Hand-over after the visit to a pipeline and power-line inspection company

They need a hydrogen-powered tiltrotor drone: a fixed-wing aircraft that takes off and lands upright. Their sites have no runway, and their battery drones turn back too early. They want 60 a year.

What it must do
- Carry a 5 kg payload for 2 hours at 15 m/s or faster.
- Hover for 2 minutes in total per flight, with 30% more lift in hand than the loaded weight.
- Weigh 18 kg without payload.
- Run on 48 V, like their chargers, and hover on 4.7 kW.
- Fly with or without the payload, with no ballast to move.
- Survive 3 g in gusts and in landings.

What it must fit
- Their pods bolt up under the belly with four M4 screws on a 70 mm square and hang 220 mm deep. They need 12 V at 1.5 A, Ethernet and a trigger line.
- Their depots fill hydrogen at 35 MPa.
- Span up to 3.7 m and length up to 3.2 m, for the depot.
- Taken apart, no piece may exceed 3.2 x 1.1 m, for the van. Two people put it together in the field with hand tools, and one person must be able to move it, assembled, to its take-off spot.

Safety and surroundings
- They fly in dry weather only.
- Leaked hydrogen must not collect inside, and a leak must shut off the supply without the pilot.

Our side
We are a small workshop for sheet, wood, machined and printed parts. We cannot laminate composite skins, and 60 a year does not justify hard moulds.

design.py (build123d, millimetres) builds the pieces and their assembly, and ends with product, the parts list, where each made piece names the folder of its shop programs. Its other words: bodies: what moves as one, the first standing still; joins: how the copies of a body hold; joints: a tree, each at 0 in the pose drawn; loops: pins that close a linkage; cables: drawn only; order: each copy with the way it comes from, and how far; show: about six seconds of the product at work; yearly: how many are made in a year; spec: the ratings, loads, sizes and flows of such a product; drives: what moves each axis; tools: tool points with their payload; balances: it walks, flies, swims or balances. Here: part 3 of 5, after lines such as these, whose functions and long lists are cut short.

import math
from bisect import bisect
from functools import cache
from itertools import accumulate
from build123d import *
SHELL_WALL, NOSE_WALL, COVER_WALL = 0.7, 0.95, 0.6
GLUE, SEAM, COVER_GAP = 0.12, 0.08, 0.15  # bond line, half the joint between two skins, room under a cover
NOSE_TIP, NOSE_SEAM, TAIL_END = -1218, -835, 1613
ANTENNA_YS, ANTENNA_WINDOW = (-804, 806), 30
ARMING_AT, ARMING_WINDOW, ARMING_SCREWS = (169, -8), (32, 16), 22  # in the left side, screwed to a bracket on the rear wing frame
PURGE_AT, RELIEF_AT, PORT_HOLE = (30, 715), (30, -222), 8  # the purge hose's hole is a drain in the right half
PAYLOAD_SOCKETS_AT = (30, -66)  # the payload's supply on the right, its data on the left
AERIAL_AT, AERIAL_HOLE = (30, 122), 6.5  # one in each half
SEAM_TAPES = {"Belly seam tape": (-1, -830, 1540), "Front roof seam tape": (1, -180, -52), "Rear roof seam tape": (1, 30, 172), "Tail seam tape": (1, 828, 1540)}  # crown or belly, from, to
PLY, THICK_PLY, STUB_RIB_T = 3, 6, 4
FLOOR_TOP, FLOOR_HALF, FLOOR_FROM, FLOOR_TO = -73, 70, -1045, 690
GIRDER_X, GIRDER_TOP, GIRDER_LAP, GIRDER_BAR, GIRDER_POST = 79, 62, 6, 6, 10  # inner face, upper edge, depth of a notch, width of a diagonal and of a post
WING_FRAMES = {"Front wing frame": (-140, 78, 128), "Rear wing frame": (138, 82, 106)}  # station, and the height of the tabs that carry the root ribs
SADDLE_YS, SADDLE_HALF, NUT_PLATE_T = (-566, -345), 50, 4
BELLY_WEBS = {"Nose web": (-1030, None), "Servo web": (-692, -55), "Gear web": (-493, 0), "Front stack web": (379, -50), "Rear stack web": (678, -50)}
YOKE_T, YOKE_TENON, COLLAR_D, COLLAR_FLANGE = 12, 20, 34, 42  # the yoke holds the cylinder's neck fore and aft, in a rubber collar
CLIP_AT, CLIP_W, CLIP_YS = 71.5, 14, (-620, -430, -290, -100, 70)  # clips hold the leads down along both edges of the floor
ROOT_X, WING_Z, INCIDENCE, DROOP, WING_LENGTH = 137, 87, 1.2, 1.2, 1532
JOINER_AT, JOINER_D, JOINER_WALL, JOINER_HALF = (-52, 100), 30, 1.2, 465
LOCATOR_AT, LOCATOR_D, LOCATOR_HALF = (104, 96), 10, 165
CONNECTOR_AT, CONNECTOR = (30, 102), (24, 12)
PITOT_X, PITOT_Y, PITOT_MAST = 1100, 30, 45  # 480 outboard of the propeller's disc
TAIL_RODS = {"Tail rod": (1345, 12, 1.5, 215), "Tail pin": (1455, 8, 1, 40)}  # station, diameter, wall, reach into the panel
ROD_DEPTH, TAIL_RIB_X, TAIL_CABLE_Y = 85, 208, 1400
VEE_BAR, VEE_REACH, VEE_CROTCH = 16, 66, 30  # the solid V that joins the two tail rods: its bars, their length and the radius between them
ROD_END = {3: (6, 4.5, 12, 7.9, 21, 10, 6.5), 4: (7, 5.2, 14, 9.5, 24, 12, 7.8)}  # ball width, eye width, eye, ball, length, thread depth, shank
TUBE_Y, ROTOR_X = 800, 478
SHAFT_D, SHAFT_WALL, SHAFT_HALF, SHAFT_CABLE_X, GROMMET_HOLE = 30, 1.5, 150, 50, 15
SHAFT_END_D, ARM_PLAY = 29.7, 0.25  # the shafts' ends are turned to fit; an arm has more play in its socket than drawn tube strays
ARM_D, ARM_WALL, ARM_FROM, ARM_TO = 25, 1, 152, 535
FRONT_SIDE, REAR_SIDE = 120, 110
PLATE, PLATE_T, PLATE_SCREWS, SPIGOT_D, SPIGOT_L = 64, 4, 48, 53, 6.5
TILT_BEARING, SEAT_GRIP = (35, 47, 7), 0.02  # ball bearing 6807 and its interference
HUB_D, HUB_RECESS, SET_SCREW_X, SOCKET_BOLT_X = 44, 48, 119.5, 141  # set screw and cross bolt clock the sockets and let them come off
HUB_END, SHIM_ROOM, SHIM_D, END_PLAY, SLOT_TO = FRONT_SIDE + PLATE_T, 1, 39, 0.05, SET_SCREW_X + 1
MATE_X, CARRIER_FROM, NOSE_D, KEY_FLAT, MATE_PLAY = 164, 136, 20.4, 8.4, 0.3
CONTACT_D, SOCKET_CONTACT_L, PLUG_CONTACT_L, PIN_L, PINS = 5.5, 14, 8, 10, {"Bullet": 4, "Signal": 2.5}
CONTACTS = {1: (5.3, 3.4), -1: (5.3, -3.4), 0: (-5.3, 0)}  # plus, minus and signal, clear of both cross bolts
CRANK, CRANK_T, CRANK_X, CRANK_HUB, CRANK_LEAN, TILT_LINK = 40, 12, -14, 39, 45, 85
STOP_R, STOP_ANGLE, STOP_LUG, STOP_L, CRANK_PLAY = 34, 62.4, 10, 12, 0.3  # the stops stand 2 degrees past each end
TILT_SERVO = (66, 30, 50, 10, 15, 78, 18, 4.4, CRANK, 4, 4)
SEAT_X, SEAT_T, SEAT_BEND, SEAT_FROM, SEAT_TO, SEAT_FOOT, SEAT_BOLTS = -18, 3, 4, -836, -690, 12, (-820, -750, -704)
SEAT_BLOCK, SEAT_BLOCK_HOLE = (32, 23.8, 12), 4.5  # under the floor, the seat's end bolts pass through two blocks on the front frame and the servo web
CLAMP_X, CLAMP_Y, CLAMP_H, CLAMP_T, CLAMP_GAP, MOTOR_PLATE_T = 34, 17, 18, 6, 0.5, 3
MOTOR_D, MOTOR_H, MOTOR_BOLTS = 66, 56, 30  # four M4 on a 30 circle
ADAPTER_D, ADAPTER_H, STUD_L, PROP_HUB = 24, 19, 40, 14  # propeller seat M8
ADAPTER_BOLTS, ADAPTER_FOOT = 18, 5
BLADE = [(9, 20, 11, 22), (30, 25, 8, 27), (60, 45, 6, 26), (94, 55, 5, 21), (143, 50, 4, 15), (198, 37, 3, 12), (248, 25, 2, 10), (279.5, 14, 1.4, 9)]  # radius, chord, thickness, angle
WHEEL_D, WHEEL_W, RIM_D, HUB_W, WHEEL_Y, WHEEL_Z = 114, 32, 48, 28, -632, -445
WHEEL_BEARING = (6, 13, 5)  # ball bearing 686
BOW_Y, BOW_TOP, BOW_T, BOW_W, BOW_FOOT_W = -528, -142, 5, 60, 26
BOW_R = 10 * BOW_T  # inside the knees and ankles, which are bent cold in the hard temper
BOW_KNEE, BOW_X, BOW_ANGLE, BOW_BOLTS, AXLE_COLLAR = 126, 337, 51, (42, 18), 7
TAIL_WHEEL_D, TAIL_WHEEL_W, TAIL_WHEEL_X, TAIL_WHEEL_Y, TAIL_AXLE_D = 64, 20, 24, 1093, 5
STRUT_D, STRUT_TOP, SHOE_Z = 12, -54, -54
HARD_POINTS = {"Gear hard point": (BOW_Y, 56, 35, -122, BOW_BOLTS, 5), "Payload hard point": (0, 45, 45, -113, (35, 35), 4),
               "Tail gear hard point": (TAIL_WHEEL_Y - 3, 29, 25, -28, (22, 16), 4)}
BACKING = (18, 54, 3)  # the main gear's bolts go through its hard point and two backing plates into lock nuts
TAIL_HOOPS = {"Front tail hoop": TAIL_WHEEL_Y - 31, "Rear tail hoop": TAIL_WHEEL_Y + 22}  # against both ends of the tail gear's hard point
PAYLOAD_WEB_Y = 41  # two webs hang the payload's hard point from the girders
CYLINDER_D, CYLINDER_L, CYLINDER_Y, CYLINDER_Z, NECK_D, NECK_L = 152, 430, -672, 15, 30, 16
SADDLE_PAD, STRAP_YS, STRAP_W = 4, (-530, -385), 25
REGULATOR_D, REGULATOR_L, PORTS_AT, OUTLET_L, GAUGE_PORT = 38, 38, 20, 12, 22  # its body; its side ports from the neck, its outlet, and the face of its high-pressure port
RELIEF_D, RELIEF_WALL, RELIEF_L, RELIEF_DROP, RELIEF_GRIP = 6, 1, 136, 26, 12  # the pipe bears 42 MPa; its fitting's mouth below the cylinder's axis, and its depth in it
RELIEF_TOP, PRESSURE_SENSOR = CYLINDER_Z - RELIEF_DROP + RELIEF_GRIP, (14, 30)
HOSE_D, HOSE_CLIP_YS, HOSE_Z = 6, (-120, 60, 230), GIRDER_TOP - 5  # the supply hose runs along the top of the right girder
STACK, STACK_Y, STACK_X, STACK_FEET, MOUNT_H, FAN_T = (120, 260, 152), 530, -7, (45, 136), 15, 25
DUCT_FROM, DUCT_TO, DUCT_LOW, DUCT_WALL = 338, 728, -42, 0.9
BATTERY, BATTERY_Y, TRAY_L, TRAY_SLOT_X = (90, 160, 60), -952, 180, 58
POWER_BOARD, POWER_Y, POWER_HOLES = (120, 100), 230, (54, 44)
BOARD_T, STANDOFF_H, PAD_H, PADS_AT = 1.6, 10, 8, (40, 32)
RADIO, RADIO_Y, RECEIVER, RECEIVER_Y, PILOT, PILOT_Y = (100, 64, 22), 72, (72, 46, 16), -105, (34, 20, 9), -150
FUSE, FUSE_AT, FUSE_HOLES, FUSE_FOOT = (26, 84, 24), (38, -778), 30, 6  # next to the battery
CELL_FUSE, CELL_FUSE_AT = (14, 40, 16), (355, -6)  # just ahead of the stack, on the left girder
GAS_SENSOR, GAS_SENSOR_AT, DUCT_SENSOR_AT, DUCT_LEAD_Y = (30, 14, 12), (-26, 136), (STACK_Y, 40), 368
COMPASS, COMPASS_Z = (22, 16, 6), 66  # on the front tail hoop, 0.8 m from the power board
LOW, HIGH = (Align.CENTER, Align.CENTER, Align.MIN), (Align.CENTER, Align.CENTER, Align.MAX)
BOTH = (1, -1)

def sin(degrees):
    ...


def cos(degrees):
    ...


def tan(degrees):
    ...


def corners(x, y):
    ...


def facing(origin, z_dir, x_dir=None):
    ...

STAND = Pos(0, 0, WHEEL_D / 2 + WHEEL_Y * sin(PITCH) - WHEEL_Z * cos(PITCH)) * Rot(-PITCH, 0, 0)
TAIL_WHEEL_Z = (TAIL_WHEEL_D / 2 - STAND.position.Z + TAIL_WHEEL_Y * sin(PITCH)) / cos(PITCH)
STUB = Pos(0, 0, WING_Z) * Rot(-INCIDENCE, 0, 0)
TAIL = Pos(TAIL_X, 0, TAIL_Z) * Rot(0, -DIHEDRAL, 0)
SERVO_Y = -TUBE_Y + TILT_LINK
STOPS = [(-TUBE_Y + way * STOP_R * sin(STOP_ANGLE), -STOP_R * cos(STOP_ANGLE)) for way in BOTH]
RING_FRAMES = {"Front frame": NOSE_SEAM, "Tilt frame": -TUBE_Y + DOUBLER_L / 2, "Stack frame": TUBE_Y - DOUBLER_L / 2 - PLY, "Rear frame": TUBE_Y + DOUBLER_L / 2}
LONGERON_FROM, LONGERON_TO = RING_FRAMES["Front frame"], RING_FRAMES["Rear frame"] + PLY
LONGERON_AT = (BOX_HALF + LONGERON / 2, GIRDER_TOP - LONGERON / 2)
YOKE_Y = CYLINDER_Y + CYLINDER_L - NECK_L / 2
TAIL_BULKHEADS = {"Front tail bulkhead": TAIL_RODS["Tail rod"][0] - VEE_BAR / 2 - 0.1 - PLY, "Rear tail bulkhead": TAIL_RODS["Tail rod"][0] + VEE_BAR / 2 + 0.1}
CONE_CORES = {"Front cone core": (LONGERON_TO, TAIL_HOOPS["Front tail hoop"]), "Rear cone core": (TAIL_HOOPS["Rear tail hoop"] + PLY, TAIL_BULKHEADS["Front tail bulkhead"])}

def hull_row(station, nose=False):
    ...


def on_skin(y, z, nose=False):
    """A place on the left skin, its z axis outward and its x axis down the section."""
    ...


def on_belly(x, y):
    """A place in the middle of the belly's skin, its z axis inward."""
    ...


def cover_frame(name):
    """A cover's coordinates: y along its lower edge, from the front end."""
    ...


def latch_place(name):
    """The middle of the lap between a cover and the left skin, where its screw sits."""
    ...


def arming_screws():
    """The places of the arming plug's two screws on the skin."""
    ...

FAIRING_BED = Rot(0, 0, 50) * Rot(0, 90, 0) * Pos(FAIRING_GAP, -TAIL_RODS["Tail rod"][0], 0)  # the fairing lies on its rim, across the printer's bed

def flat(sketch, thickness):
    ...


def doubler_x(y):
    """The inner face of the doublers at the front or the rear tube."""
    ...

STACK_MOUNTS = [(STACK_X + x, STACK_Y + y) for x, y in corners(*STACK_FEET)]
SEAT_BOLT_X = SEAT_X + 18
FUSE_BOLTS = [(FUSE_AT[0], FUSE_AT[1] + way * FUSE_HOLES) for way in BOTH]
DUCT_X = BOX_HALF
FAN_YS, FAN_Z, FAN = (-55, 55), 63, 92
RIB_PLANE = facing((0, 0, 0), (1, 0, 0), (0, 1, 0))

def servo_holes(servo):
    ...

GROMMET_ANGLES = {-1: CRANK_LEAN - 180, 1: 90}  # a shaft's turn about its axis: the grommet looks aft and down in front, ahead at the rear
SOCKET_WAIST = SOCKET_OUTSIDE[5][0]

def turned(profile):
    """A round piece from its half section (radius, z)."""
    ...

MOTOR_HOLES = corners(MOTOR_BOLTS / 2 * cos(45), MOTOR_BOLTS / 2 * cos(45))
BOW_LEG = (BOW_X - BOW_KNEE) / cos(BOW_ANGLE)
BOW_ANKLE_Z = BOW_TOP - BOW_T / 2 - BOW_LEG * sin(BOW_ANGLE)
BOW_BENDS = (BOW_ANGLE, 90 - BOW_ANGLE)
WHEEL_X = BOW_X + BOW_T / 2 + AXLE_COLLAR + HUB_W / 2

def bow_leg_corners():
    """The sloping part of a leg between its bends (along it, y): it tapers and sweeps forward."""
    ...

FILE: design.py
def make_gear_bow():
    middle = BOW_TOP - BOW_T / 2
    (first, _), _, (last, _), _ = bow_leg_corners()
    knee, ankle = (BOW_KNEE - first, middle - BOW_R - BOW_T / 2), (BOW_X - BOW_R - BOW_T / 2, BOW_ANKLE_Z - (BOW_LEG - last))
    with BuildPart() as part:
        with Locations((0, BOW_Y, middle)):
            Box(knee[0], BOW_W, BOW_T, align=(Align.MIN, Align.CENTER, Align.CENTER))
        with BuildSketch(Plane((BOW_KNEE, 0, middle), (cos(BOW_ANGLE), 0, -sin(BOW_ANGLE)), (sin(BOW_ANGLE), 0, cos(BOW_ANGLE)))):
            Polygon(*bow_leg_corners(), align=None)
        extrude(amount=BOW_T / 2, both=True)
        for (x, z), y, width, start, angle in ((knee, BOW_Y, BOW_W, 0, BOW_BENDS[0]), (ankle, WHEEL_Y, BOW_FOOT_W, BOW_ANGLE, BOW_BENDS[1])):
            with BuildSketch(Plane((x, y, z), (sin(start), 0, cos(start)), (cos(start), 0, -sin(start)))):
                with Locations((BOW_R + BOW_T / 2, 0)):
                    Rectangle(BOW_T, width)
            revolve(axis=Axis((x, y, z), (0, 1, 0)), revolution_arc=angle)
        with BuildSketch(Plane.YZ.offset(BOW_X)):
            with Locations((WHEEL_Y, WHEEL_Z)):
                Rectangle(BOW_FOOT_W, ankle[1] - WHEEL_Z, align=(Align.CENTER, Align.MIN))
                Circle(BOW_FOOT_W / 2)
                Circle(2.6, mode=Mode.SUBTRACT)
        extrude(amount=BOW_T / 2, both=True)
        with Locations([(BOW_BOLTS[0], BOW_Y + way * BOW_BOLTS[1], middle) for way in BOTH]):
            Cylinder(2.75, BOW_T, mode=Mode.SUBTRACT)
        mirror(about=Plane.YZ)
    return part.part


AXLE_END, JOURNAL_R = AXLE_COLLAR + HUB_W + 0.1, (WHEEL_BEARING[0] - 0.02) / 2

MAIN_AXLE = [(1.9, -13), (2.5, -12.4), (2.5, -1.6), (1.9, -1.6), (1.9, 0), (6, 0), (6, AXLE_COLLAR - 3), (4, AXLE_COLLAR - 1), (4, AXLE_COLLAR), (JOURNAL_R, AXLE_COLLAR),
             (JOURNAL_R, AXLE_END), (1.9, AXLE_END), (1.9, AXLE_END + 1.6), (2.5, AXLE_END + 1.6), (2.5, AXLE_END + 11.4), (1.9, AXLE_END + 12)]  # M5 at both ends
CLIP_X = TAIL_WHEEL_X + TAIL_WHEEL_W / 2 + 0.3
TAIL_AXLE_HALF = [(2.5, CLIP_X - 0.05), (2, CLIP_X - 0.05), (2, CLIP_X + 0.75), (2.5, CLIP_X + 0.75), (2.5, CLIP_X + 2.4), (2.2, CLIP_X + 2.7)]  # groove for a DIN 6799 4 clip
TAIL_AXLE = [(r, -z) for r, z in TAIL_AXLE_HALF[::-1]] + TAIL_AXLE_HALF


def make_axle(profile):
    return turned([(0, profile[0][1]), *profile, (0, profile[-1][1])])


# ======== Bought parts
def make_ring(bore, outside, height):
    with BuildPart() as part:
        Cylinder(outside / 2, height, align=LOW)
        Hole(bore / 2)
    return part.part


def make_screw(d, length, head="cap"):
    across, high, key = {"cap": {3: (5.5, 3, 2.5), 4: (7, 4, 3), 5: (8.5, 5, 4)}, "button": {3: (5.7, 1.65, 2), 4: (7.6, 2.2, 2.5), 5: (9.5, 2.75, 3)},
                         "pan": {2.9: (5.5, 2.4, 2)}, "none": {4: (4, 0, 2)}}[head][d]
    with BuildPart() as part:
        Cylinder(d / 2, length, align=HIGH)
        if high:
            Cylinder(across / 2, high, align=LOW)
            fillet(part.edges().sort_by(Axis.Z)[-1], high * (0.1 if head == "cap" else 0.6))
        with BuildSketch(Plane.XY.offset(high)):
            RegularPolygon(key / 2, 6, major_radius=False)
        extrude(amount=-0.55 * (high or d), mode=Mode.SUBTRACT)
    return part.part


def make_nut(d, locking=True):
    flats, high, total = {3: (5.5, 2.4, 4), 4: (7, 3.2, 5), 5: (8, 4.7, 6.2), 8: (13, 6.8, 9.2)}[d]
    with BuildPart() as part:
        with BuildSketch():
            RegularPolygon(flats / 2, 6, major_radius=False)
        extrude(amount=high)
        with BuildSketch(Plane.XZ):
            Polygon((0, 0), (flats / 2, 0), (flats * 0.6, flats * 0.07), (flats * 0.6, high - flats * 0.07), (flats / 2, high), (0, high), align=None)
        revolve(axis=Axis.Z, mode=Mode.INTERSECT)
        if locking:
            Cylinder(flats * 0.47, total, align=LOW)
        Hole(d / 2)
    return part.part


def make_rod(d, length):
    with BuildPart() as part:
        Cylinder(d / 2, length, align=HIGH)
    return part.part


def make_dowel(d, length):
    with BuildPart() as part:
        Cylinder(d / 2, length, align=LOW)
        chamfer(part.edges().filter_by(GeomType.CIRCLE), d / 10)
    return part.part


def make_insert(d):
    with BuildPart() as part:
        Cylinder(d / 2 + 0.5, 2 * d - 2, align=HIGH)
        Hole(d / 2)
    return part.part


def make_e_clip():
    with BuildSketch() as sketch:
        Circle(4.5)
        Circle(2, mode=Mode.SUBTRACT)
        Rectangle(10, 3.3, align=(Align.MIN, Align.CENTER), mode=Mode.SUBTRACT)
    return flat(sketch.sketch, 0.7)


def make_standoff():
    with BuildSketch() as sketch:
        RegularPolygon(2.75, 6, major_radius=False)
        Circle(1.5, mode=Mode.SUBTRACT)
    return flat(sketch.sketch, STANDOFF_H)


def make_anchor_nut(length, width, radius=None):
    """A bonding nut; its base is flat, or rolled to the skin's radius."""
    with BuildPart() as part:
        with BuildSketch():
            SlotOverall(length, width, rotation=90)
        extrude(amount=-1)
        if radius:
            with Locations((0, 0, -radius)):
                Cylinder(radius, length + 2, rotation=(90, 0, 0), mode=Mode.INTERSECT)
        add(turned([(2, 0.6), (2.9, 0.6), (2.9, -0.5), (3.2, -0.5), (3.2, -5), (2, -5)]))
        Cylinder(2, 12, mode=Mode.SUBTRACT)
    return part.part


def make_latch():
    """Its lever stands above its seat, so that it turns all round over the hatch."""
    with BuildPart() as part:
        Cylinder(6, 5, align=LOW)
        with BuildSketch(Plane.XZ):
            Polygon((0, 1.5), (34, 1.5), (35, 3.5), (15, 4.5), (0, 4.5), align=None)
        extrude(amount=3.5, both=True)
        Cylinder(2, 9, align=HIGH)
    return part.part


def make_rod_end(d):
    _, width, eye, ball, length, depth, shank = ROD_END[d]
    with BuildPart() as part:
        Cylinder(eye / 2, width, rotation=(90, 0, 0))
        with Locations((0, 0, -length)):
            Cylinder(shank / 2, length - eye / 2 - 1.5, align=LOW)
            Box(shank * 0.7, width, length - eye / 3, align=LOW)
            Cylinder(d / 2, depth, align=LOW, mode=Mode.SUBTRACT)
        Sphere(ball / 2 + 0.03, mode=Mode.SUBTRACT)
    return part.part


def make_rod_end_ball(d):
    width, _, _, ball, *_ = ROD_END[d]
    with BuildPart() as part:
        Sphere(ball / 2, rotation=(90, 0, 0))
        Box(ball + 1, width, ball + 1, mode=Mode.INTERSECT)
        Cylinder(d / 2, width, rotation=(90, 0, 0), mode=Mode.SUBTRACT)
    return part.part


def make_servo_case(servo):
    """The ears' underside lies on z = 0, and the output's axis is z."""
    length, width, down, up, axis, along, _, hole, *_ = servo
    with BuildPart() as part:
        with BuildSketch(Plane.XY.offset(-down)):
            with Locations((axis - length / 2, 0)):
                RectangleRounded(length, width, 2)
        extrude(amount=down + up)
        with BuildSketch():
            with Locations((axis - length / 2, 0)):
                RectangleRounded(along + 2 * hole, width - 1, 2)
            with Locations(servo_holes(servo)):
                Circle(hole / 2, mode=Mode.SUBTRACT)
        extrude(amount=3)
        with Locations((0, 0, up)):
            Cylinder(width / 3, 1.5, align=LOW)
            Cylinder(width * 0.15 + 0.03, 16, mode=Mode.SUBTRACT)
    return part.part


def make_servo_arm(servo):
    """The splined output with its arm, which points along x."""
    _, width, _, up, _, _, _, _, reach, thick, thread = servo
    with BuildPart() as part:
        with BuildSketch(Plane.XY.offset(up + 2)):
            Circle(width * 0.3)
            with Locations((reach / 2, 0)):
                SlotCenterToCenter(reach, 2.4 * thread)
            with Locations((reach, 0)):
                Circle(thread / 2, mode=Mode.SUBTRACT)  # tapped
        extrude(amount=thick)
        with Locations((0, 0, up - 8)):
            Cylinder(width * 0.15, 10, align=LOW)
    return part.part


def make_motor_stator():
    with BuildPart() as part:
        add(turned([(4.03, 0), (MOTOR_D / 2 - 5, 0), (MOTOR_D / 2 - 1, 5), (MOTOR_D / 2 - 1, 9), (MOTOR_D / 2 - 4, 9), (MOTOR_D / 2 - 4, MOTOR_H - 9), (4.03, MOTOR_H - 9)]))
        with Locations(MOTOR_HOLES):
            Cylinder(2, 8, align=LOW, mode=Mode.SUBTRACT)  # tapped M4
    return part.part


def make_motor_bell():
    r = MOTOR_D / 2
    with BuildPart() as part:
        add(turned([(0, 1), (4, 1), (4, MOTOR_H - 8.9), (9, MOTOR_H - 8.9), (9, MOTOR_H - 5), (r - 3, MOTOR_H - 7), (r - 3, 10), (r, 10), (r, MOTOR_H - 6), (r - 7, MOTOR_H), (0, MOTOR_H)]))
        with Locations((0, 0, MOTOR_H - 8)):
            with PolarLocations(r - 11, 8):
                Cylinder(5, 10, align=LOW, mode=Mode.SUBTRACT)
    return part.part


def make_prop_adapter():
    """Four cap screws, each at the foot of a flute, hold it on the bell."""
    r = ADAPTER_D / 2
    with BuildPart() as part:
        add(turned([(0, 0), (r, 0), (r, ADAPTER_H), (4, ADAPTER_H), (4, ADAPTER_H + STUD_L - 1), (3, ADAPTER_H + STUD_L), (0, ADAPTER_H + STUD_L)]))
        with BuildSketch(Plane.XY.offset(ADAPTER_FOOT)) as flutes:
            with PolarLocations(ADAPTER_BOLTS / 2 + 2, 4, 45):
                SlotCenterToCenter(4, 6)
        with BuildSketch(Plane.XY.offset(ADAPTER_FOOT)) as heads:
            with PolarLocations(ADAPTER_BOLTS / 2, 4, 45):
                Circle(2.75)
                RegularPolygon(1.25, 6, major_radius=False, mode=Mode.SUBTRACT)
        extrude(flutes.sketch, ADAPTER_H, mode=Mode.SUBTRACT)
        extrude(heads.sketch, 3)
    return part.part


def make_propeller(turn):
    """turn 1 runs anticlockwise seen from above."""
    def blade_section(radius, chord, thickness, angle):
        tilt = Pos(radius, 0, PROP_HUB / 2) * Rot(turn * angle, 0, 0)
        ends = [Vector(0, turn * chord * f, 0) for f in (0.42, -0.58)]
        return Wire([Edge.make_spline([ends[0], Vector(0, turn * chord * 0.3, rise * 0.75), Vector(0, 0, rise), ends[1]], parameters=[0, 0.2, 0.5, 1]) for rise in (thickness * 0.7, -thickness * 0.3)]).moved(tilt)

    blade = Solid.make_loft([blade_section(*row) for row in BLADE])
    with BuildPart() as part:
        Cylinder(15, PROP_HUB, align=LOW)
        with PolarLocations(0, 2):
            add(blade)
        with Locations((0, 0, PROP_HUB), (0, 0, -5)):
            Cylinder(14, 5, align=LOW, mode=Mode.SUBTRACT)
        Hole(4.05)
    return part.part


def make_box(size, ribs=0):
    """A housed unit that lies on z = 0, with cooling ribs across its top."""
    with BuildPart() as part:
        Box(*size, align=LOW)
        fillet(part.edges().filter_by(Axis.Z), min(size) / 6)
        if ribs:
            with Locations((0, 0, size[2])):
                with GridLocations(size[0] * 0.7 / ribs, 1, ribs, 1):
                    Box(size[0] * 0.3 / ribs, size[1], 5, mode=Mode.SUBTRACT)
    return part.part


def make_band(points, thickness, width, circle=None):
    """A strap or tie drawn round corners and, if there is one, a circle (x, y, radius)."""
    def loop(grow):
        with BuildSketch() as sketch:
            with BuildLine():
                if circle:
                    x, y, r = circle
                    ends = [(x + r * math.cos(a), y + r * math.sin(a)) for a in (math.atan2(p[1] - y, p[0] - x) + way * math.acos(r / math.dist(p, (x, y))) for p, way in ((points[0], -1), (points[-1], 1)))]
                    ThreePointArc(ends[0], (x, y + r), ends[1])
                    Polyline(ends[0], *points, ends[1])
                else:
                    Polyline(*points, close=True)
            make_face()
            if grow:
                offset(amount=grow)
        return sketch.sketch

    with BuildPart() as part:
        extrude(loop(thickness), width / 2, dir=(0, 0, 1), both=True)
        extrude(loop(0), width / 2, dir=(0, 0, 1), both=True, mode=Mode.SUBTRACT)
    return part.part


def make_arm_tie(size):
    near, far, half = -ARM_D / 2, -ARM_D / 2 - size[1], size[2] / 2
    points = [(-half, near), (-half, far), (half, far), (half, near)]
    return make_band(points if half > ARM_D / 2 else points[1:3], 1.2, 4.8, (0, 0, ARM_D / 2))


def make_cylinder_strap():
    return make_band([(-FLOOR_HALF, FLOOR_TOP - PLY), (FLOOR_HALF, FLOOR_TOP - PLY)], 1.5, STRAP_W, (0, CYLINDER_Z, CYLINDER_D / 2))


def make_battery_strap():
    half = [(FLOOR_HALF, FLOOR_TOP - PLY), (FLOOR_HALF, FLOOR_TOP + PLY), (BATTERY[0] / 2, FLOOR_TOP + PLY + BATTERY[2])]
    return make_band(half + [(-x, z) for x, z in half[::-1]], 1.5, 20)


def make_gas_cylinder():
    r = CYLINDER_D / 2
    with BuildPart() as part:
        Cylinder(r, CYLINDER_L - NECK_L, align=LOW)
        fillet(part.edges().filter_by(GeomType.CIRCLE), 56)
        Cylinder(NECK_D / 2, CYLINDER_L, align=LOW)
        with Locations((0, 0, CYLINDER_L)):
            Hole(9, 22)  # neck M18 x 1.5
    return part.part


def make_regulator():
    """Its x points to the aircraft's right, its y up."""
    with BuildPart() as part:
        Cylinder(9, 18, align=HIGH)
        Cylinder(REGULATOR_D / 2, REGULATOR_L, align=LOW)
        Cylinder(5, REGULATOR_L + OUTLET_L, align=LOW)  # outlet
        with Locations(facing((0, 0, PORTS_AT), (0, 1, 0))):
            Cylinder(12, 50, align=LOW)  # shut-off valve
        with Locations(facing((GAUGE_PORT, 0, PORTS_AT), (1, 0, 0))):
            Cylinder(8, GAUGE_PORT, align=HIGH)
            Hole(5, 10)  # high-pressure port M10 x 1
        with Locations(facing((0, 0, PORTS_AT), (-1, 0, 0))):
            Cylinder(8, RELIEF_AT[0] + 9, align=LOW)  # relief device
        with BuildSketch(facing((-RELIEF_AT[0], -RELIEF_DROP, PORTS_AT), (0, 1, 0))):
            RegularPolygon(7, 6, major_radius=False)  # the nut of its twin-ferrule fitting for 6 mm pipe
        extrude(amount=RELIEF_GRIP)
        with Locations(facing((-RELIEF_AT[0], -RELIEF_DROP, PORTS_AT), (0, 1, 0))):
            Cylinder(5.5, RELIEF_DROP, align=LOW)
            Cylinder(RELIEF_D / 2, RELIEF_GRIP, align=LOW, mode=Mode.SUBTRACT)
    return part.part


def make_pressure_sensor():
    across, length = PRESSURE_SENSOR
    with BuildPart() as part:
        with BuildSketch():
            RegularPolygon(across / 2, 6, major_radius=False)
        extrude(amount=6)
        Cylinder(across / 2 - 0.5, length, align=LOW)
        Cylinder(5, 8, align=HIGH)  # M10 x 1
    return part.part


def make_hose_clip():
    """Its foot lies on x = 0, and the hose snaps in along x."""
    with BuildSketch() as sketch:
        Rectangle(1, 10, align=(Align.MIN, Align.CENTER))
        with Locations((1.5 + HOSE_D / 2, 0)):
            Circle(HOSE_D / 2 + 1)
            Circle(HOSE_D / 2, mode=Mode.SUBTRACT)
            Rectangle(HOSE_D, HOSE_D - 2, align=(Align.MIN, Align.CENTER), mode=Mode.SUBTRACT)
    return flat(sketch.sketch, 12)


def make_neck_collar():
    bore, groove, flange = NECK_D / 2, COLLAR_D / 2, COLLAR_FLANGE / 2
    half = [(groove, YOKE_T / 2), (flange, YOKE_T / 2), (flange, NECK_L / 2), (bore, NECK_L / 2)]
    return turned(half + [(r, -z) for r, z in half[::-1]])


def make_fuse():
    with BuildPart() as part:
        add(make_box(FUSE))
        with Locations([(0, way * FUSE_HOLES, FUSE[2]) for way in BOTH]):
            CounterBoreHole(2.25, 4.5, FUSE[2] - FUSE_FOOT)
    return part.part


def make_cable_clip():
    """It is bonded by its foot, beside a girder, and reaches inward over the leads."""
    with BuildSketch() as sketch:
        Polygon((6, 0), (-1.2, 0), (-1.2, 14.5), (-20, 14.5), (-20, 8), (-21.2, 8), (-21.2, 15.7), (0, 15.7), (0, 1.2), (6, 1.2), align=None)
    return flat(sketch.sketch, CLIP_W)


def make_belly_fitting(hole, outside):
    """A socket or an aerial that is bonded through the belly, z inward. outside: diameter and length of each part, from the skin on."""
    z = -SHELL_WALL / 2 - GLUE
    profile = [(0, 9), (hole / 2 - 0.25, 9), (hole / 2 - 0.25, z)]
    for d, length in outside:
        profile, z = profile + [(d / 2, z), (d / 2, z - length)], z - length
    return turned(profile + [(0, z)])


def make_pilot_receiver():
    with BuildPart() as part:
        add(make_box(PILOT))
        with Locations([Pos(side * 10, 0, PILOT[2] - 2) * Rot(0, side * 30, 0) for side in BOTH]):
            Cylinder(1, 75, align=LOW)  # its two wire aerials
    return part.part


FAN_HOLES, FAN_LUG = corners(41.25, 41.25), 8  # the standard holes of a 92 mm fan
FAN_SCREWS = [(y + dy, FAN_Z + dz) for y in FAN_YS for dy, dz in FAN_HOLES]


def make_fuel_cell():
    with BuildPart() as part:
        with BuildSketch():
            RectangleRounded(STACK[0], 2 * STACK_FEET[1] + 16, 6)
            with Locations(corners(*STACK_FEET)):
                Circle(2.25, mode=Mode.SUBTRACT)
        extrude(amount=3)
        Box(*STACK, align=LOW)
        with Locations(facing((-STACK[0] / 2, 0, STACK[2] * 0.45), (1, 0, 0), (0, 1, 0))):
            with GridLocations(12, 1, 18, 1):  # air channels between the cells
                Box(6, STACK[2] * 0.7, 12, mode=Mode.SUBTRACT)
        with Locations([facing((STACK[0] / 2, y, z), (1, 0, 0)) for y, z in FAN_SCREWS]):
            Hole(2, 11)  # tapped M4
    return part.part


def make_stack_fan():
    with BuildPart() as part:
        with BuildSketch():
            RectangleRounded(FAN, FAN, 6)
            Circle(FAN / 2 - 2, mode=Mode.SUBTRACT)
            Circle(18)
            with PolarLocations(31, 7):
                Rectangle(30, 9, rotation=20)
        extrude(amount=FAN_T)
        with Locations([(x, y, FAN_T) for x, y in FAN_HOLES]):
            CounterBoreHole(2.2, 3.75, FAN_T - FAN_LUG)
    return part.part


def make_rubber_mount():
    return turned([(0, -10), (2, -10), (2, 0), (7.5, 0), (7.5, MOUNT_H), (2, MOUNT_H), (2, MOUNT_H - 6), (0, MOUNT_H - 6)])


def make_grommet():
    r = GROMMET_HOLE / 2
    with BuildPart() as part:
        add(turned([(r - 1.3, 9), (r + 1, 9), (r + 1, 16.5), (r - 1.3, 16.5)]))
        with BuildSketch(Plane.YZ):
            Circle(SHAFT_D / 2)
            Circle(SHAFT_D / 2 - SHAFT_WALL, mode=Mode.SUBTRACT)
        extrude(amount=20, both=True, mode=Mode.SUBTRACT)
        add(turned([(r - 1.3, 10), (r, 10), (r, 16), (r - 1.3, 16)]))
    return part.part


def make_hose_grommet(bore):
    """For an 8 hole; its groove takes a panel of 0.7 to 1."""
    r = PORT_HOLE / 2 - 0.1
    return turned([(bore / 2, -2.25), (5.5, -2.25), (5.5, -0.5), (r, -0.5), (r, 0.5), (5.5, 0.5), (5.5, 2.25), (bore / 2, 2.25)])


def make_arm_bush():
    r = ARM_D / 2 - ARM_WALL - 0.05
    return turned([(9.5, -6), (r, -6), (r, 0), (ARM_D / 2, 0), (ARM_D / 2, 1.5), (10.5, 1.5), (9.5, 0.5)])


def make_antenna():
    with BuildPart() as part:
        Box(ANTENNA_WINDOW + 8, ANTENNA_WINDOW + 8, 6, align=HIGH)
        Box(ANTENNA_WINDOW - 5, ANTENNA_WINDOW - 5, 2.2, align=LOW)
        Cylinder(4, 3.5, align=LOW)
    return part.part


def make_connector(plug):
    with BuildPart() as part:
        Box(*CONNECTOR, 14, align=HIGH)
        Box(CONNECTOR[0] - 5 + 0.3 * (not plug), CONNECTOR[1] - 5 + 0.3 * (not plug), 7, align=LOW if plug else HIGH, mode=Mode.ADD if plug else Mode.SUBTRACT)
    return part.part


def make_plug_contact(kind):
    r = PINS[kind] / 2
    return turned([(0, -PIN_L), (r - 0.8, -PIN_L), (r, 1.2 - PIN_L), (r, 0), (CONTACT_D / 2, 0), (CONTACT_D / 2, PLUG_CONTACT_L), (0, PLUG_CONTACT_L)])


def make_socket_contact(kind):
    with BuildPart() as part:
        Cylinder(CONTACT_D / 2, SOCKET_CONTACT_L, align=HIGH)
        CounterSinkHole(PINS[kind] / 2, PINS[kind] / 2 + 0.4, PIN_L + 0.5, 90)
    return part.part


def make_arming_plug():
    with BuildPart() as part:
        with BuildSketch():
            RectangleRounded(ARMING_WINDOW[1] - 0.4, ARMING_WINDOW[0] - 0.4, 3.5)
        extrude(amount=18, both=True)
        Box(ARMING_WINDOW[1] + 8, 2 * ARMING_SCREWS + 8, 2, align=LOW)
        with GridLocations(1, 2 * ARMING_SCREWS, 1, 2):
            Hole(1.7)
    return part.part


def make_pitot():
    with BuildPart() as part:
        Box(14, 26, 2, align=HIGH)
        Cylinder(3.5, PITOT_MAST + 2, align=HIGH)
        with Locations((0, -30, -PITOT_MAST)):
            Cylinder(2, 64, rotation=(90, 0, 0))
    return part.part


def make_tyre(d, width, rim):
    with BuildPart() as part:
        with BuildSketch(Plane.XZ):
            with Locations((d / 2 - width / 2, 0)):
                Circle(width / 2)
            with Locations((rim / 2, 0)):
                Rectangle(d / 2 - width / 2 - rim / 2, width * 0.8, align=(Align.MIN, Align.CENTER))
        revolve(axis=Axis.Z)
    return part.part


def make_main_hub():
    with BuildPart() as part:
        Cylinder(RIM_D / 2, HUB_W)
        with Locations([facing((0, 0, side * HUB_W / 2), (0, 0, side)) for side in BOTH]):
            CounterBoreHole(5.2, (WHEEL_BEARING[1] - SEAT_GRIP / 2) / 2, WHEEL_BEARING[2])
            with PolarLocations(15.5, 6):
                Cylinder(6, 9, align=HIGH, mode=Mode.SUBTRACT)
    return part.part


TAIL_RIM = 22


def make_tail_hub():
    inner, outer, bore = STRUT_D / 2 + 0.3 - TAIL_WHEEL_X, TAIL_WHEEL_W / 2, TAIL_AXLE_D / 2 + 0.06
    return turned([(bore, inner), (5, inner), (5, 2 - outer), (TAIL_RIM / 2, 2 - outer), (TAIL_RIM / 2, outer - 2), (5, outer), (bore, outer)])


def sided(place, side, flip="x"):
    """A place on the left, or its mirror image on the right for a piece that is symmetric across its own axis `flip`."""
    if side > 0:
        return place
    plane = Plane(place)
    origin, x, z = (Vector(-v.X, v.Y, v.Z) for v in (plane.origin, plane.x_dir, plane.z_dir))
    return facing(origin, -z if flip == "z" else z, -x if flip == "x" else x)


# ======== Where each copy sits, what joins it, and the order in which it goes in
PLACES, BODIES, JOINS, JOINTS, LOOPS, DRIVES, CABLES, ORDER = {}, {"frame": []}, [], [], [], [], [], []
UP, DOWN, AFT, AHEAD = (0, 0, 1), (0, 0, -1), (0, 1, 0), (0, -1, 0)
AIRCRAFT = Location()


def spot(point, frame=AIRCRAFT):
    return [round(v, 3) for v in (STAND * frame * Pos(point)).position]


def heading(way, frame=AIRCRAFT):
    return [round(v, 6) for v in (STAND * frame * Pos(way)).position - (STAND * frame).position]


def put(piece, place, body="frame"):
    PLACES.setdefault(piece, []).append(STAND * place)
    name = f"{piece}-{len(PLACES[piece])}"
    BODIES.setdefault(body, []).append(name)
    return name


def join(name, others, how="glue"):
    JOINS.extend([name, other, how] for other in others)


def step(names, way=None, travel=0, frame=AIRCRAFT, steps=ORDER):
    steps.append({"put": [names] if isinstance(names, str) else list(names), **({"from": heading(way, frame), "travel": travel} if way else {})})


def path_step(names, moves):
    ORDER.append({"put": names, "path": [heading(move) for move in moves]})


def tie_step(names, steps=ORDER):
    steps.append({"put": names, "in_place": "tied"})


def fasten(piece, places, travel=30, body="frame", steps=ORDER):
    """Screws, nuts or inserts that go in side by side along their own z axis."""
    names = [put(piece, place, body) for place in places]
    step(names, UP, travel, places[0], steps)
    return names


def hinge(name, on, moves, place, limits=None, **more):
    """A joint about the z axis of a place."""
    JOINTS.append({"name": name, "type": "hinge", "on": on, "moves": moves, "at": spot((0, 0, 0), place), "axis": heading(UP, place), **({"range": limits} if limits else {}), **more})


def cable(d, finish, fixed, tilting=()):
    """A cable round corners on the frame, then round corners that tilt with the front tube. Its bends have 3.2 diameters of radius."""
    bodies, points = ["frame"] * len(fixed) + ["tilt"] * len(tilting), [Vector(p) for p in (*fixed, *tilting)]
    runs = [b - a for a, b in zip(points, points[1:])]
    wanted = [0, *(3.2 * d * tan(a.get_angle(b) / 2) for a, b in zip(runs, runs[1:])), 0]
    room = [0.98 * run.length / max(a + b, 1) for run, a, b in zip(runs, wanted, wanted[1:])]
    through = [(bodies[0], points[0], runs[0])]
    for k in range(1, len(runs)):
        cut = min(max(wanted[k], 2), wanted[k] * room[k - 1], wanted[k] * room[k])
        through += [(bodies[k], points[k] + run.normalized() * cut * way, run) for run, way in ((runs[k - 1], -1), (runs[k], 1))]
    through.append((bodies[-1], points[-1], runs[-1]))
    kept = [stop for before, stop in zip([None, *through], through) if not before or (stop[1] - before[1]).length > 1]
    CABLES.append({"d": d, "finish": finish, "through": [[body, spot(point), heading(run.normalized())] for body, point, run in kept]})


def hand(side):
    return "Left" if side > 0 else "Right"


def bulkhead(y, thickness=PLY):
    return facing((0, y + thickness, 0), AHEAD, (1, 0, 0))


def outboard(side, x, y, z=0):
    """A place on a line across the aircraft, its z axis outward and its y axis up."""
    return facing((side * x, y, z), (side, 0, 0), (0, side, 0))


def upside_down(x, y, z):
    return facing((x, y, z), DOWN, (1, 0, 0))


def place_link(name, d, length, start, end, first_body, second_body):
    """A threaded rod between two ball ends. start and end: the faces of the two arms at their screws, z out of the arm."""
    width, _, _, _, reach, depth, _ = ROD_END[d]
    centres = [(place * Pos(0, 0, width / 2)).position for place in (start, end)]
    along, normal = (centres[1] - centres[0]).normalized(), Plane(start).z_dir
    eyes = [facing(centre, along * -way, normal.cross(along * -way)) for centre, way in zip(centres, BOTH)]
    rod_length, steps = LINK_RODS[d], []
    step(put(f"Threaded rod M{d}", eyes[0] * Pos(0, 0, (rod_length - length) / 2), name), steps=steps)
    for eye, body in zip(eyes, (first_body, second_body)):
        nut = eye * Pos(0, 0, -reach) * Rot(180, 0, 0)
        step(put(f"Jam nut M{d}", nut, name), UP, 20, eye, steps)
        step([put(f"Rod end M{d}", eye, name), put(f"Rod end ball M{d}", eye, body)], UP, 20, eye, steps)
    hinge(name, first_body, name, start * Pos(0, 0, width / 2))
    LOOPS.append({"between": [name, second_body], "at": spot(centres[1]), "axis": heading(normal)})
    return {"group": name, "steps": steps}


LINK_RODS, WASHER = {3: 85, 4: 55}, 0.8


def place_beam():
    """Floor, girders, frames and longerons, which lock each other. Gives the frames that the skins are bonded to."""
    girders = [put("Girder", Pos(side * (GIRDER_X + PLY / 2) - PLY / 2, 0, 0) * RIB_PLANE) for side in BOTH]
    floor, yoke = put("Floor", Pos(0, 0, FLOOR_TOP - PLY)), put("Neck yoke", bulkhead(YOKE_Y - YOKE_T / 2, YOKE_T))
    step(girders[0])
    step([floor, yoke], (-1, 0, 0), 2 * PLY + 10)
    step(girders[1], (-1, 0, 0), 2 * PLY + 10)
    rings, frames = {**RING_FRAMES, **{name: y for name, (y, *_) in WING_FRAMES.items()}}, []
    for name, y in sorted(rings.items(), key=lambda ring: abs(ring[1])):
        frames.append(put(name, bulkhead(y)))
        path_step(frames[-1:], [(0, 0, -GIRDER_LAP - 0.2), (0, (FLOOR_FROM - 20 if y < 0 else LONGERON_TO + 20) - y, 0)])
    saddles = [put(f"{end} saddle frame", bulkhead(y)) for end, y in zip(("Front", "Rear"), SADDLE_YS)]
    webs = [put(name, bulkhead(y)) for name, (y, _) in BELLY_WEBS.items() if y > NOSE_SEAM]
    hangers = [put("Payload web", bulkhead(way * PAYLOAD_WEB_Y - PLY / 2)) for way in BOTH]
    step(saddles + webs + hangers, DOWN, 170)
    longerons = [put("Longeron", facing((side * LONGERON_AT[0], LONGERON_FROM, LONGERON_AT[1]), AFT, (1, 0, 0))) for side in BOTH]
    step(longerons, AHEAD, LONGERON_TO - LONGERON_FROM + 20)
    for girder, longeron in zip(girders, longerons):
        join(girder, [floor, yoke, longeron, *frames, *saddles, *webs, *hangers])
        join(longeron, frames + saddles)
    join(floor, [f"{name}-1" for name, y in rings.items() if y < FLOOR_TO] + saddles + webs + hangers)
    join("Gear hard point-1", [saddles[0], "Gear web-1"])
    join("Payload hard point-1", hangers)
    pads = [put("Saddle pad", Pos(0, 0, CYLINDER_Z) * bulkhead(y - (THICK_PLY - PLY) / 2, THICK_PLY)) for y in SADDLE_YS]
    step(pads, UP, 150)
    for pad, saddle in zip(pads, saddles):
        join(pad, [saddle])
    return frames + saddles + webs


def place_frame():
    """The beam and all else that the skins close over. Gives what is bonded to both skins, and to each alone."""
    shared, own = place_beam(), {side: [] for side in BOTH}
    for side in BOTH:
        for y, pair in ((-TUBE_Y, ("Front frame-1", "Tilt frame-1")), (TUBE_Y, ("Stack frame-1", "Rear frame-1"))):
            doubler, nuts = put("Doubler", outboard(side, doubler_x(y), y)), put("Nut plate", outboard(side, doubler_x(y) - NUT_PLATE_T, y))
            step(nuts_group(nuts, doubler, side), (side, 0, 0), 40)
            join(doubler, [nuts, *pair])
            own[side].append(doubler)
        rib = put("Stub rib", STUB * Pos(side * (ROOT_X - 1.1 - STUB_RIB_T / 2) - STUB_RIB_T / 2, 0, 0) * RIB_PLANE)
        step(rib, (side, 0, 0), 30)
        join(rib, [f"{name}-1" for name in WING_FRAMES])
        socket = put("Root socket", outboard(side, ROOT_X - 1, *CONNECTOR_AT))
        step(socket, (side, 0, 0), 30)
        join(socket, [rib])
        own[side].append(rib)
    clips = [put("Cable clip", facing((side * CLIP_AT, y + side * CLIP_W / 2, FLOOR_TOP), (0, -side, 0), (side, 0, 0))) for side in BOTH for y in CLIP_YS]
    step(clips, UP, 150)
    join("Floor-1", clips)
    holders = [put("Hose clip", facing((-GIRDER_X, y + 6, HOSE_Z), AHEAD, (1, 0, 0))) for y in HOSE_CLIP_YS]
    step(holders, (1, 0, 0), 20)
    join("Girder-2", holders)
    duct = put("Air duct", AIRCRAFT)
    step(duct, (1, 0, 0), 60)
    own[1].append(duct)
    join(*fasten("Hydrogen sensor", [outboard(1, DUCT_X + DUCT_WALL + GLUE, *DUCT_SENSOR_AT)], 50), [duct])
    bracket = put("Arming bracket", on_skin(*ARMING_AT) * Pos(0, 0, -SHELL_WALL - GLUE))
    step(with_inserts(bracket, 3, [place * Pos(0, 0, -SHELL_WALL - GLUE) for place in arming_screws()], ORDER), (1, 0, 0), 50)
    join(bracket, ["Rear wing frame-1"])
    own[1].append(bracket)
    fuse = put("Fuel cell fuse", facing((GIRDER_X, *CELL_FUSE_AT), (-1, 0, 0), UP))
    path_step([fuse], [(-20, 0, 0), (0, 0, 100)])
    join("Girder-1", [duct, fuse])
    join(*fasten("Hydrogen sensor", [facing((GAS_SENSOR_AT[0], WING_FRAMES["Front wing frame"][0], GAS_SENSOR_AT[1]), AHEAD, (1, 0, 0))]), ["Front wing frame-1"])
    seat = put("Servo seat", AIRCRAFT)
    path_step([seat], [(0, 0, 10), (0, 100, 0), (0, 0, 200)])
    for y, web in zip(SEAT_BOLTS, ("Front frame-1", None, "Servo web-1")):
        under = upside_down(SEAT_BOLT_X, y, FLOOR_TOP - PLY)
        if web:
            join(*fasten("Seat block", [under], 70), [web, "Floor-1"])
            under *= Pos(0, 0, SEAT_BLOCK[2])
        fasten("Button screw M4x25" if web else "Button screw M4x14", [Pos(SEAT_BOLT_X, y, FLOOR_TOP + SEAT_T)], 40)
        fasten("Washer M4", [under], 12)
        fasten("Lock nut M4", [under * Pos(0, 0, WASHER)], 12)
    path_step([put("Main fuse", Pos(*FUSE_AT, FLOOR_TOP))], [(0, 0, 40), (0, 100, 0), (0, 0, 200)])
    fasten("Button screw M4x16", [Pos(x, y, FLOOR_TOP + FUSE_FOOT) for x, y in FUSE_BOLTS], 40)
    fasten("Lock nut M4", [upside_down(x, y, FLOOR_TOP - PLY) for x, y in FUSE_BOLTS], 12)
    fasten("Rubber mount", [Pos(x, y, FLOOR_TOP) for x, y in STACK_MOUNTS])
    fasten("Lock nut M4", [upside_down(x, y, FLOOR_TOP - PLY) for x, y in STACK_MOUNTS], 12)
    fasten("Standoff", [Pos(x, POWER_Y + y, FLOOR_TOP) for x, y in corners(*POWER_HOLES)])
    fasten("Button screw M3x8", [upside_down(x, POWER_Y + y, FLOOR_TOP - PLY) for x, y in corners(*POWER_HOLES)], 12)
    step(put("Battery tray", Pos(0, BATTERY_Y, FLOOR_TOP)), UP, 30)
    fasten("Button screw M4x12", [Pos(side * TRAY_SLOT_X, BATTERY_Y, FLOOR_TOP + PLY) for side in BOTH])
    fasten("Lock nut M4", [upside_down(side * TRAY_SLOT_X, BATTERY_Y, FLOOR_TOP - PLY) for side in BOTH], 12)
    return shared, own


def nuts_group(nuts, doubler, side):
    steps = []
    step(doubler, steps=steps)
    step(nuts, (-side, 0, 0), 10, steps=steps)
    ORDER.append({"group": doubler.lower(), "steps": steps})
    return "@" + doubler.lower()


def place_anchor(name, side, shell, steps):
    piece, depth = ("Anchor nut", NOSE_WALL + 0.1) if name == "nose" else ("Radiused anchor nut", SHELL_WALL + 0.05)
    nut = put(piece, sided(latch_place(name), side, "y") * Pos(0, 0, -depth))
    step(nut, DOWN, 15, sided(latch_place(name), side, "y"), steps)
    join(nut, [shell])


def with_inserts(block, thread, places, steps):
    """A printed piece whose brass inserts are melted in before it is fitted."""
    inner = []
    step(block, steps=inner)
    for insert in fasten(f"Insert M{thread}", places, 15, steps=inner):
        join(insert, [block], "press")
    steps.append({"group": block.lower(), "steps": inner})
    return "@" + block.lower()

def fill_left_shell(shell, steps):
    """What the left half takes before it goes on. Gives what is bonded to both halves."""
    across, bonded = (-1, 0, 0), [put(name, AIRCRAFT) for name in SEAM_TAPES]
    step(bonded, across, 30, steps=steps)
    for name, (y, _, _, top, pitches, thread) in HARD_POINTS.items():
        bonded.append(put(name, Pos(0, y, top)))
        if name == "Gear hard point":
            step(bonded[-1], across, 120, steps=steps)
            join(bonded[-1], fasten("Gear backing plate", [Pos(side * pitches[0], y, top) for side in BOTH], 20, steps=steps))
        else:
            step(with_inserts(bonded[-1], thread, [Pos(x, y + dy, top) for x, dy in corners(*pitches)], steps), across, 120, steps=steps)
    hoops, bulkheads = ([put(name, bulkhead(y)) for name, y in rows.items()] for rows in (TAIL_HOOPS, TAIL_BULKHEADS))
    step(hoops + bulkheads, across, 120, steps=steps)
    join("Tail gear hard point-1", hoops)
    vee = put("Tail rod socket", bulkhead(TAIL_RODS["Tail rod"][0] - VEE_BAR / 2, VEE_BAR))
    join(vee, bulkheads)
    cone = [put("Tail pin socket", Pos(0, TAIL_RODS["Tail pin"][0], 0)), *(put(name, AIRCRAFT) for name in CONE_CORES)]
    step([vee, *cone], across, 130, steps=steps)
    join(*fasten("Compass", [facing((0, TAIL_HOOPS["Front tail hoop"], COMPASS_Z), AHEAD, (1, 0, 0))], 250, steps=steps), hoops[:1])
    for piece, at in (("Hose grommet", PURGE_AT), ("Pipe grommet", RELIEF_AT)):
        grommet = put(piece, on_belly(*at))
        step(grommet, DOWN, 15, steps=steps)
        join(grommet, [shell], "snap")
    for y in ANTENNA_YS:
        crown = [hull_row(y + dy)[3] - SHELL_WALL for dy in (-10, 10)]
        bonded.append(put("Antenna", Pos(0, y, sum(crown) / 2 - 0.6) * Rot(math.degrees(math.atan2(crown[1] - crown[0], 20)), 0, 0)))
        step(bonded[-1], DOWN, 20, steps=steps)
    return bonded + hoops + bulkheads + cone


def place_shells(shared, own):
    """The left half goes on first; the right half closes the fuselage over the seam tapes.
    Joiner and tail rods are bonded in with the panels slid on and screwed, which sets their holes."""
    shells = {side: put(f"{hand(side)} fuselage half", AIRCRAFT) for side in BOTH}
    for side in BOTH:
        steps = []
        step(shells[side], steps=steps)
        for name in ("front", "rear"):
            place_anchor(name, side, shells[side], steps)
        if side > 0:
            shared += fill_left_shell(shells[side], steps)
        ORDER.append({"group": f"{hand(side).lower()} shell", "steps": steps})
        step(f"@{hand(side).lower()} shell", (side, 0, 0), 280)
        join(shells[side], shared + own[side])
    join(shells[1], [shells[-1]])
    for pieces, (x, y) in ((("Radio aerial", "Radio aerial"), AERIAL_AT), (("Payload data socket", "Payload socket"), PAYLOAD_SOCKETS_AT)):
        for piece, side in zip(pieces, BOTH):
            fitting = put(piece, on_belly(side * x, y))
            step(fitting, DOWN, 20, on_belly(side * x, y))
            join(fitting, [shells[side]])
    for name, at, half in (("Wing joiner", JOINER_AT, JOINER_HALF), ("Locating tube", LOCATOR_AT, LOCATOR_HALF)):
        tube = put(name, outboard(1, -half, *at))
        step(tube, (1, 0, 0), half + ROOT_X + 20)
        join(tube, ["Stub rib-1", "Stub rib-2"])
    for side in BOTH:
        tail = sided(TAIL, side)
        for rod, (y, *_) in TAIL_RODS.items():
            tube = put(rod, sided(TAIL * outboard(1, -ROD_DEPTH + 0.1, y), side))
            step(tube, (side, 0, 0), ROD_DEPTH + 10, tail)
            join(tube, [f"{rod} socket-1"])
        fairing = put(f"{hand(side)} tail fairing", sided(TAIL * FAIRING_BED.inverse(), side))
        step(fairing, (side, 0, 0), 420, tail)
        join(fairing, [shells[side]])
    centre = put("Centre cover", cover_frame("centre"))
    step(centre, UP, 30)
    join(centre, shells.values())
    fasten("Arming plug", [on_skin(*ARMING_AT) * Pos(0, 0, 0.02)])
    fasten("Button screw M3x8", [place * Pos(0, 0, 2.02) for place in arming_screws()], 15)


def place_nose():
    frame, halves, steps = put("Nose frame", bulkhead(NOSE_SEAM - PLY)), [], []
    step(frame, steps=steps)
    for side in BOTH:
        halves.append(put(f"{hand(side)} nose half", AIRCRAFT))
        step(halves[-1], (side, 0, 0), 140, steps=steps)
        place_anchor("nose", side, halves[-1], steps)
        if side > 0:
            step(put("Nose web", bulkhead(BELLY_WEBS["Nose web"][0])), (-1, 0, 0), 130, steps=steps)
    join(frame, [*halves, "Front frame-1"])
    join("Nose web-1", [*halves, "Floor-1"])
    join(halves[0], halves[1:])
    ORDER.append({"group": "nose", "steps": steps})
    step("@nose", AHEAD, 240)


def place_gear():
    step(put("Gear pad", Pos(0, BOW_Y, BOW_TOP)), DOWN, 30)
    step(put("Gear bow", AIRCRAFT), DOWN, 30)
    fasten("Button screw M5x35", [upside_down(x, BOW_Y + y, BOW_TOP - BOW_T) for x, y in corners(*BOW_BOLTS)], 45)
    fasten("Lock nut M5", [Pos(x, BOW_Y + y, HARD_POINTS["Gear hard point"][3] + BACKING[2]) for x, y in corners(*BOW_BOLTS)], 20)
    for side in BOTH:
        out, body, steps = (side, 0, 0), f"{hand(side).lower()} main wheel", []
        axle, centre = (outboard(side, x, WHEEL_Y, WHEEL_Z) for x in (BOW_X + BOW_T / 2, WHEEL_X))
        step(put("Main axle", axle), out, 30)
        fasten("Lock nut M5", [axle * Pos(0, 0, -BOW_T) * Rot(180, 0, 0)])
        hub = put("Main wheel hub", centre, body)
        step([hub, put("Main tyre", centre, body)], steps=steps)
        for way in BOTH:
            seat = centre * Rot(90 - way * 90, 0, 0) * Pos(0, 0, HUB_W / 2 - WHEEL_BEARING[2])
            rings = [put("Wheel bearing outer ring", seat, body), put("Wheel bearing inner ring", seat)]
            step(rings, UP, 15, seat, steps)
            join(rings[0], [hub], "press")
        ORDER.append({"group": body, "steps": steps})
        step("@" + body, out, 60)
        fasten("Lock nut M5", [axle * Pos(0, 0, AXLE_END)])
        hinge(body, "frame", body, centre)
    y, _, _, _, pitches, _ = HARD_POINTS["Tail gear hard point"]
    shoe = put("Tail gear shoe", Pos(0, y, SHOE_Z))
    step(shoe, DOWN, 30)
    fasten("Button screw M4x25", [upside_down(x, y + dy, SHOE_Z) for x, dy in corners(*pitches)])
    strut, axle = put("Tail strut", facing((0, TAIL_WHEEL_Y, STRUT_TOP), DOWN, (0, 1, 0))), put("Tail axle", outboard(1, 0, TAIL_WHEEL_Y, TAIL_WHEEL_Z))
    step(strut, DOWN, 40)
    step(axle, (1, 0, 0), 60)
    join(strut, [shoe, axle])
    for side in BOTH:
        body, centre = f"{hand(side).lower()} tail wheel", outboard(side, TAIL_WHEEL_X, TAIL_WHEEL_Y, TAIL_WHEEL_Z)
        step([put("Tail wheel hub", centre, body), put("Tail tyre", centre, body)], (side, 0, 0), 45)
        clip = put("E-clip", outboard(side, CLIP_X, TAIL_WHEEL_Y, TAIL_WHEEL_Z))
        step(clip, (0, -side, 0), 10)
        join(clip, [axle], "snap")
        hinge(body, "frame", body, centre)


GROMMET_TURNS = {end: Rot(angle, 0, 0) for end, angle in GROMMET_ANGLES.items()}


def with_contacts(holder, place, pieces, way, body, steps):
    """A guide or a carrier with its two power contacts and its signal contact, which go in along the z axis of a place."""
    inner = []
    step(holder, steps=inner)
    contacts = [put(pieces[not pole], place * Pos(at), body) for pole, at in CONTACTS.items()]
    step(contacts, way, 25, place, inner)
    join(holder, contacts)
    steps.append({"group": holder.lower(), "steps": inner})
    return "@" + holder.lower()


def tube_axis(side, end, x):
    """A place on a cross tube, its z axis outward and its x axis toward the nearer end of the aircraft."""
    return facing((side * x, end * TUBE_Y, 0), (side, 0, 0), (0, end, 0))


def place_cross_tubes():
    """The front shaft with its bearings, crank, link and servo, and the fixed rear shaft."""
    servo = facing((SEAT_X, SERVO_Y, 0), (1, 0, 0), UP)
    lean = Rot(0, 0, -CRANK_LEAN)
    arm, crank = servo * lean, facing((CRANK_X, -TUBE_Y, 0), (1, 0, 0), UP) * lean
    unit = [put("Tilt servo", servo), put("Tilt servo arm", arm, "tilt servo arm")]
    path_step(unit, [(60, 0, 0), (0, 70, 0), (0, 0, 250)])
    path_step([put("Cap screw M4x12", servo * Pos(x, y, 3)) for x, y in servo_holes(TILT_SERVO)], [(45, 0, 0), (0, 70, 0), (0, 0, 250)])
    path_step([put("Lock nut M4", servo * upside_down(x, y, -SEAT_T)) for x, y in servo_holes(TILT_SERVO)], [(-15, 0, 0), (0, 70, 0), (0, 0, 250)])
    ends = [arm * Pos(CRANK, 0, TILT_SERVO[3] + 2 + TILT_SERVO[9] + WASHER), crank * Pos(CRANK, 0, CRANK_T + WASHER)]
    link = place_link("tilt link", 4, TILT_LINK, *ends, "tilt servo arm", "tilt")
    for end, wall, body in ((-1, FRONT_SIDE, "tilt"), (1, REAR_SIDE, "frame")):
        y, sockets = end * TUBE_Y, {}
        for side in BOTH:
            out, place = (side, 0, 0), outboard(side, wall + 0.03, y)
            plate = put("Side plate" if y < 0 else "Rear hub", place)
            step(plate, out, 30)
            fasten("Button screw M4x16", [place * Pos(a, b, PLATE_T) for a, b in corners(PLATE_SCREWS / 2, PLATE_SCREWS / 2)])
            sockets[side] = put("Arm socket", outboard(side, 0.03, y), body)
            if y < 0:
                seat = place * Pos(0, 0, PLATE_T - TILT_BEARING[2])
                rings = [put("Tilt bearing outer ring", seat), put("Tilt bearing inner ring", seat, body)]
                step(rings, out, 20)
                join(rings[0], [plate], "press")
                join(rings[1], [sockets[side]])
            fasten("Peel shim", [outboard(side, HUB_END + 0.03 + END_PLAY, y)], 15, body)
        step(sockets[1], (1, 0, 0), 40)
        turn = GROMMET_TURNS[end]
        shaft = put("Tilt shaft" if y < 0 else "Rear shaft", Pos(0, y, 0) * turn * outboard(1, -SHAFT_HALF, 0), body)
        if y < 0:
            step(put("Crank", crank, body), AHEAD, 110)
        steps = []
        step(shaft, steps=steps)
        for side in BOTH:
            carrier = put("Contact carrier", tube_axis(side, end, 0), body)
            step(with_contacts(carrier, tube_axis(side, end, MATE_X), ("Bullet socket", "Signal socket"), UP, body, steps), (side, 0, 0), 30, steps=steps)
            join(carrier, [shaft])
        ORDER.append({"group": shaft.lower(), "steps": steps})
        step("@" + shaft.lower(), (-1, 0, 0), 2 * MATE_X + 40)
        step(sockets[-1], (-1, 0, 0), 60)
        fasten("Button screw M4x40", [Pos(side * (SOCKET_BOLT_X + 0.03), y, SOCKET_WAIST) for side in BOTH], 50, body)
        fasten("Lock nut M4", [upside_down(side * (SOCKET_BOLT_X + 0.03), y, -SOCKET_WAIST) for side in BOTH], 15, body)
        grommet = Pos(SHAFT_CABLE_X, y, 0) * turn
        name = put("Grommet", grommet, body)
        step(name, UP, 15, grommet)
        join(name, [shaft], "snap")
        if y > 0:
            fasten("Set screw M4x8", [Pos(side * (SET_SCREW_X + 0.03), y, SHAFT_END_D / 2 + 8) for side in BOTH], 12)
        else:
            fasten("Cap screw M4x40", [crank * facing((0, CRANK_HUB / 2, CRANK_T / 2), AFT)], 45, body)
    fasten("Stop sleeve", [outboard(1, SEAT_X, *stop) for stop in STOPS], 25)
    fasten("Cap screw M4x20", [outboard(1, SEAT_X + STOP_L, *stop) for stop in STOPS], 25)
    path_step([put("Lock nut M4", outboard(-1, SEAT_T - SEAT_X, *stop)) for stop in STOPS], [(-12, 0, 0), (0, 0, -15), (0, -140, 0)])
    for end, body in zip(ends, ("tilt servo arm", "tilt")):
        fasten("Washer M4", [end * Pos(0, 0, -WASHER)], 10, body)
    ORDER.append(link)
    path_step(["@tilt link"], [(15, 0, 0), (0, 130, 0), (0, 0, 200)])
    for end, body, screw in zip(ends, ("tilt servo arm", "tilt"), ("Button screw M4x12", "Button screw M4x16")):
        fasten(screw, [end * Pos(0, 0, ROD_END[4][0])], 20, body)
    hinge("tilt", "frame", "tilt", outboard(1, 0, -TUBE_Y), [0, 90])
    hinge("tilt servo", "frame", "tilt servo arm", outboard(1, 0, SERVO_Y))
    DRIVES.append({"joint": "tilt", "by": unit, "rated": 5, "peak": 12.7, "speed": 45, "brake": False})


MOTOR_Z = CLAMP_H + MOTOR_PLATE_T
PROP_Z = MOTOR_Z + MOTOR_H + ADAPTER_H
ROTORS = {(1, -1): -4, (-1, -1): 2, (1, 1): 1, (-1, 1): 3}
ESC_ROLLS, PLUG_ROLLS = {-1: 0, 1: 150}, {-1: 60, 1: 120}


def rotor_name(side, end):
    return f"{hand(side).lower()} {'front' if end < 0 else 'rear'} rotor"


def strapped(side, end, x, roll):
    """A place on an arm whose -y axis points to what is strapped there; roll turns it from aft toward down."""
    return Pos(side * x, end * TUBE_Y, 0) * Rot(-roll, 0, 0) * facing((0, 0, 0), (1, 0, 0), UP)
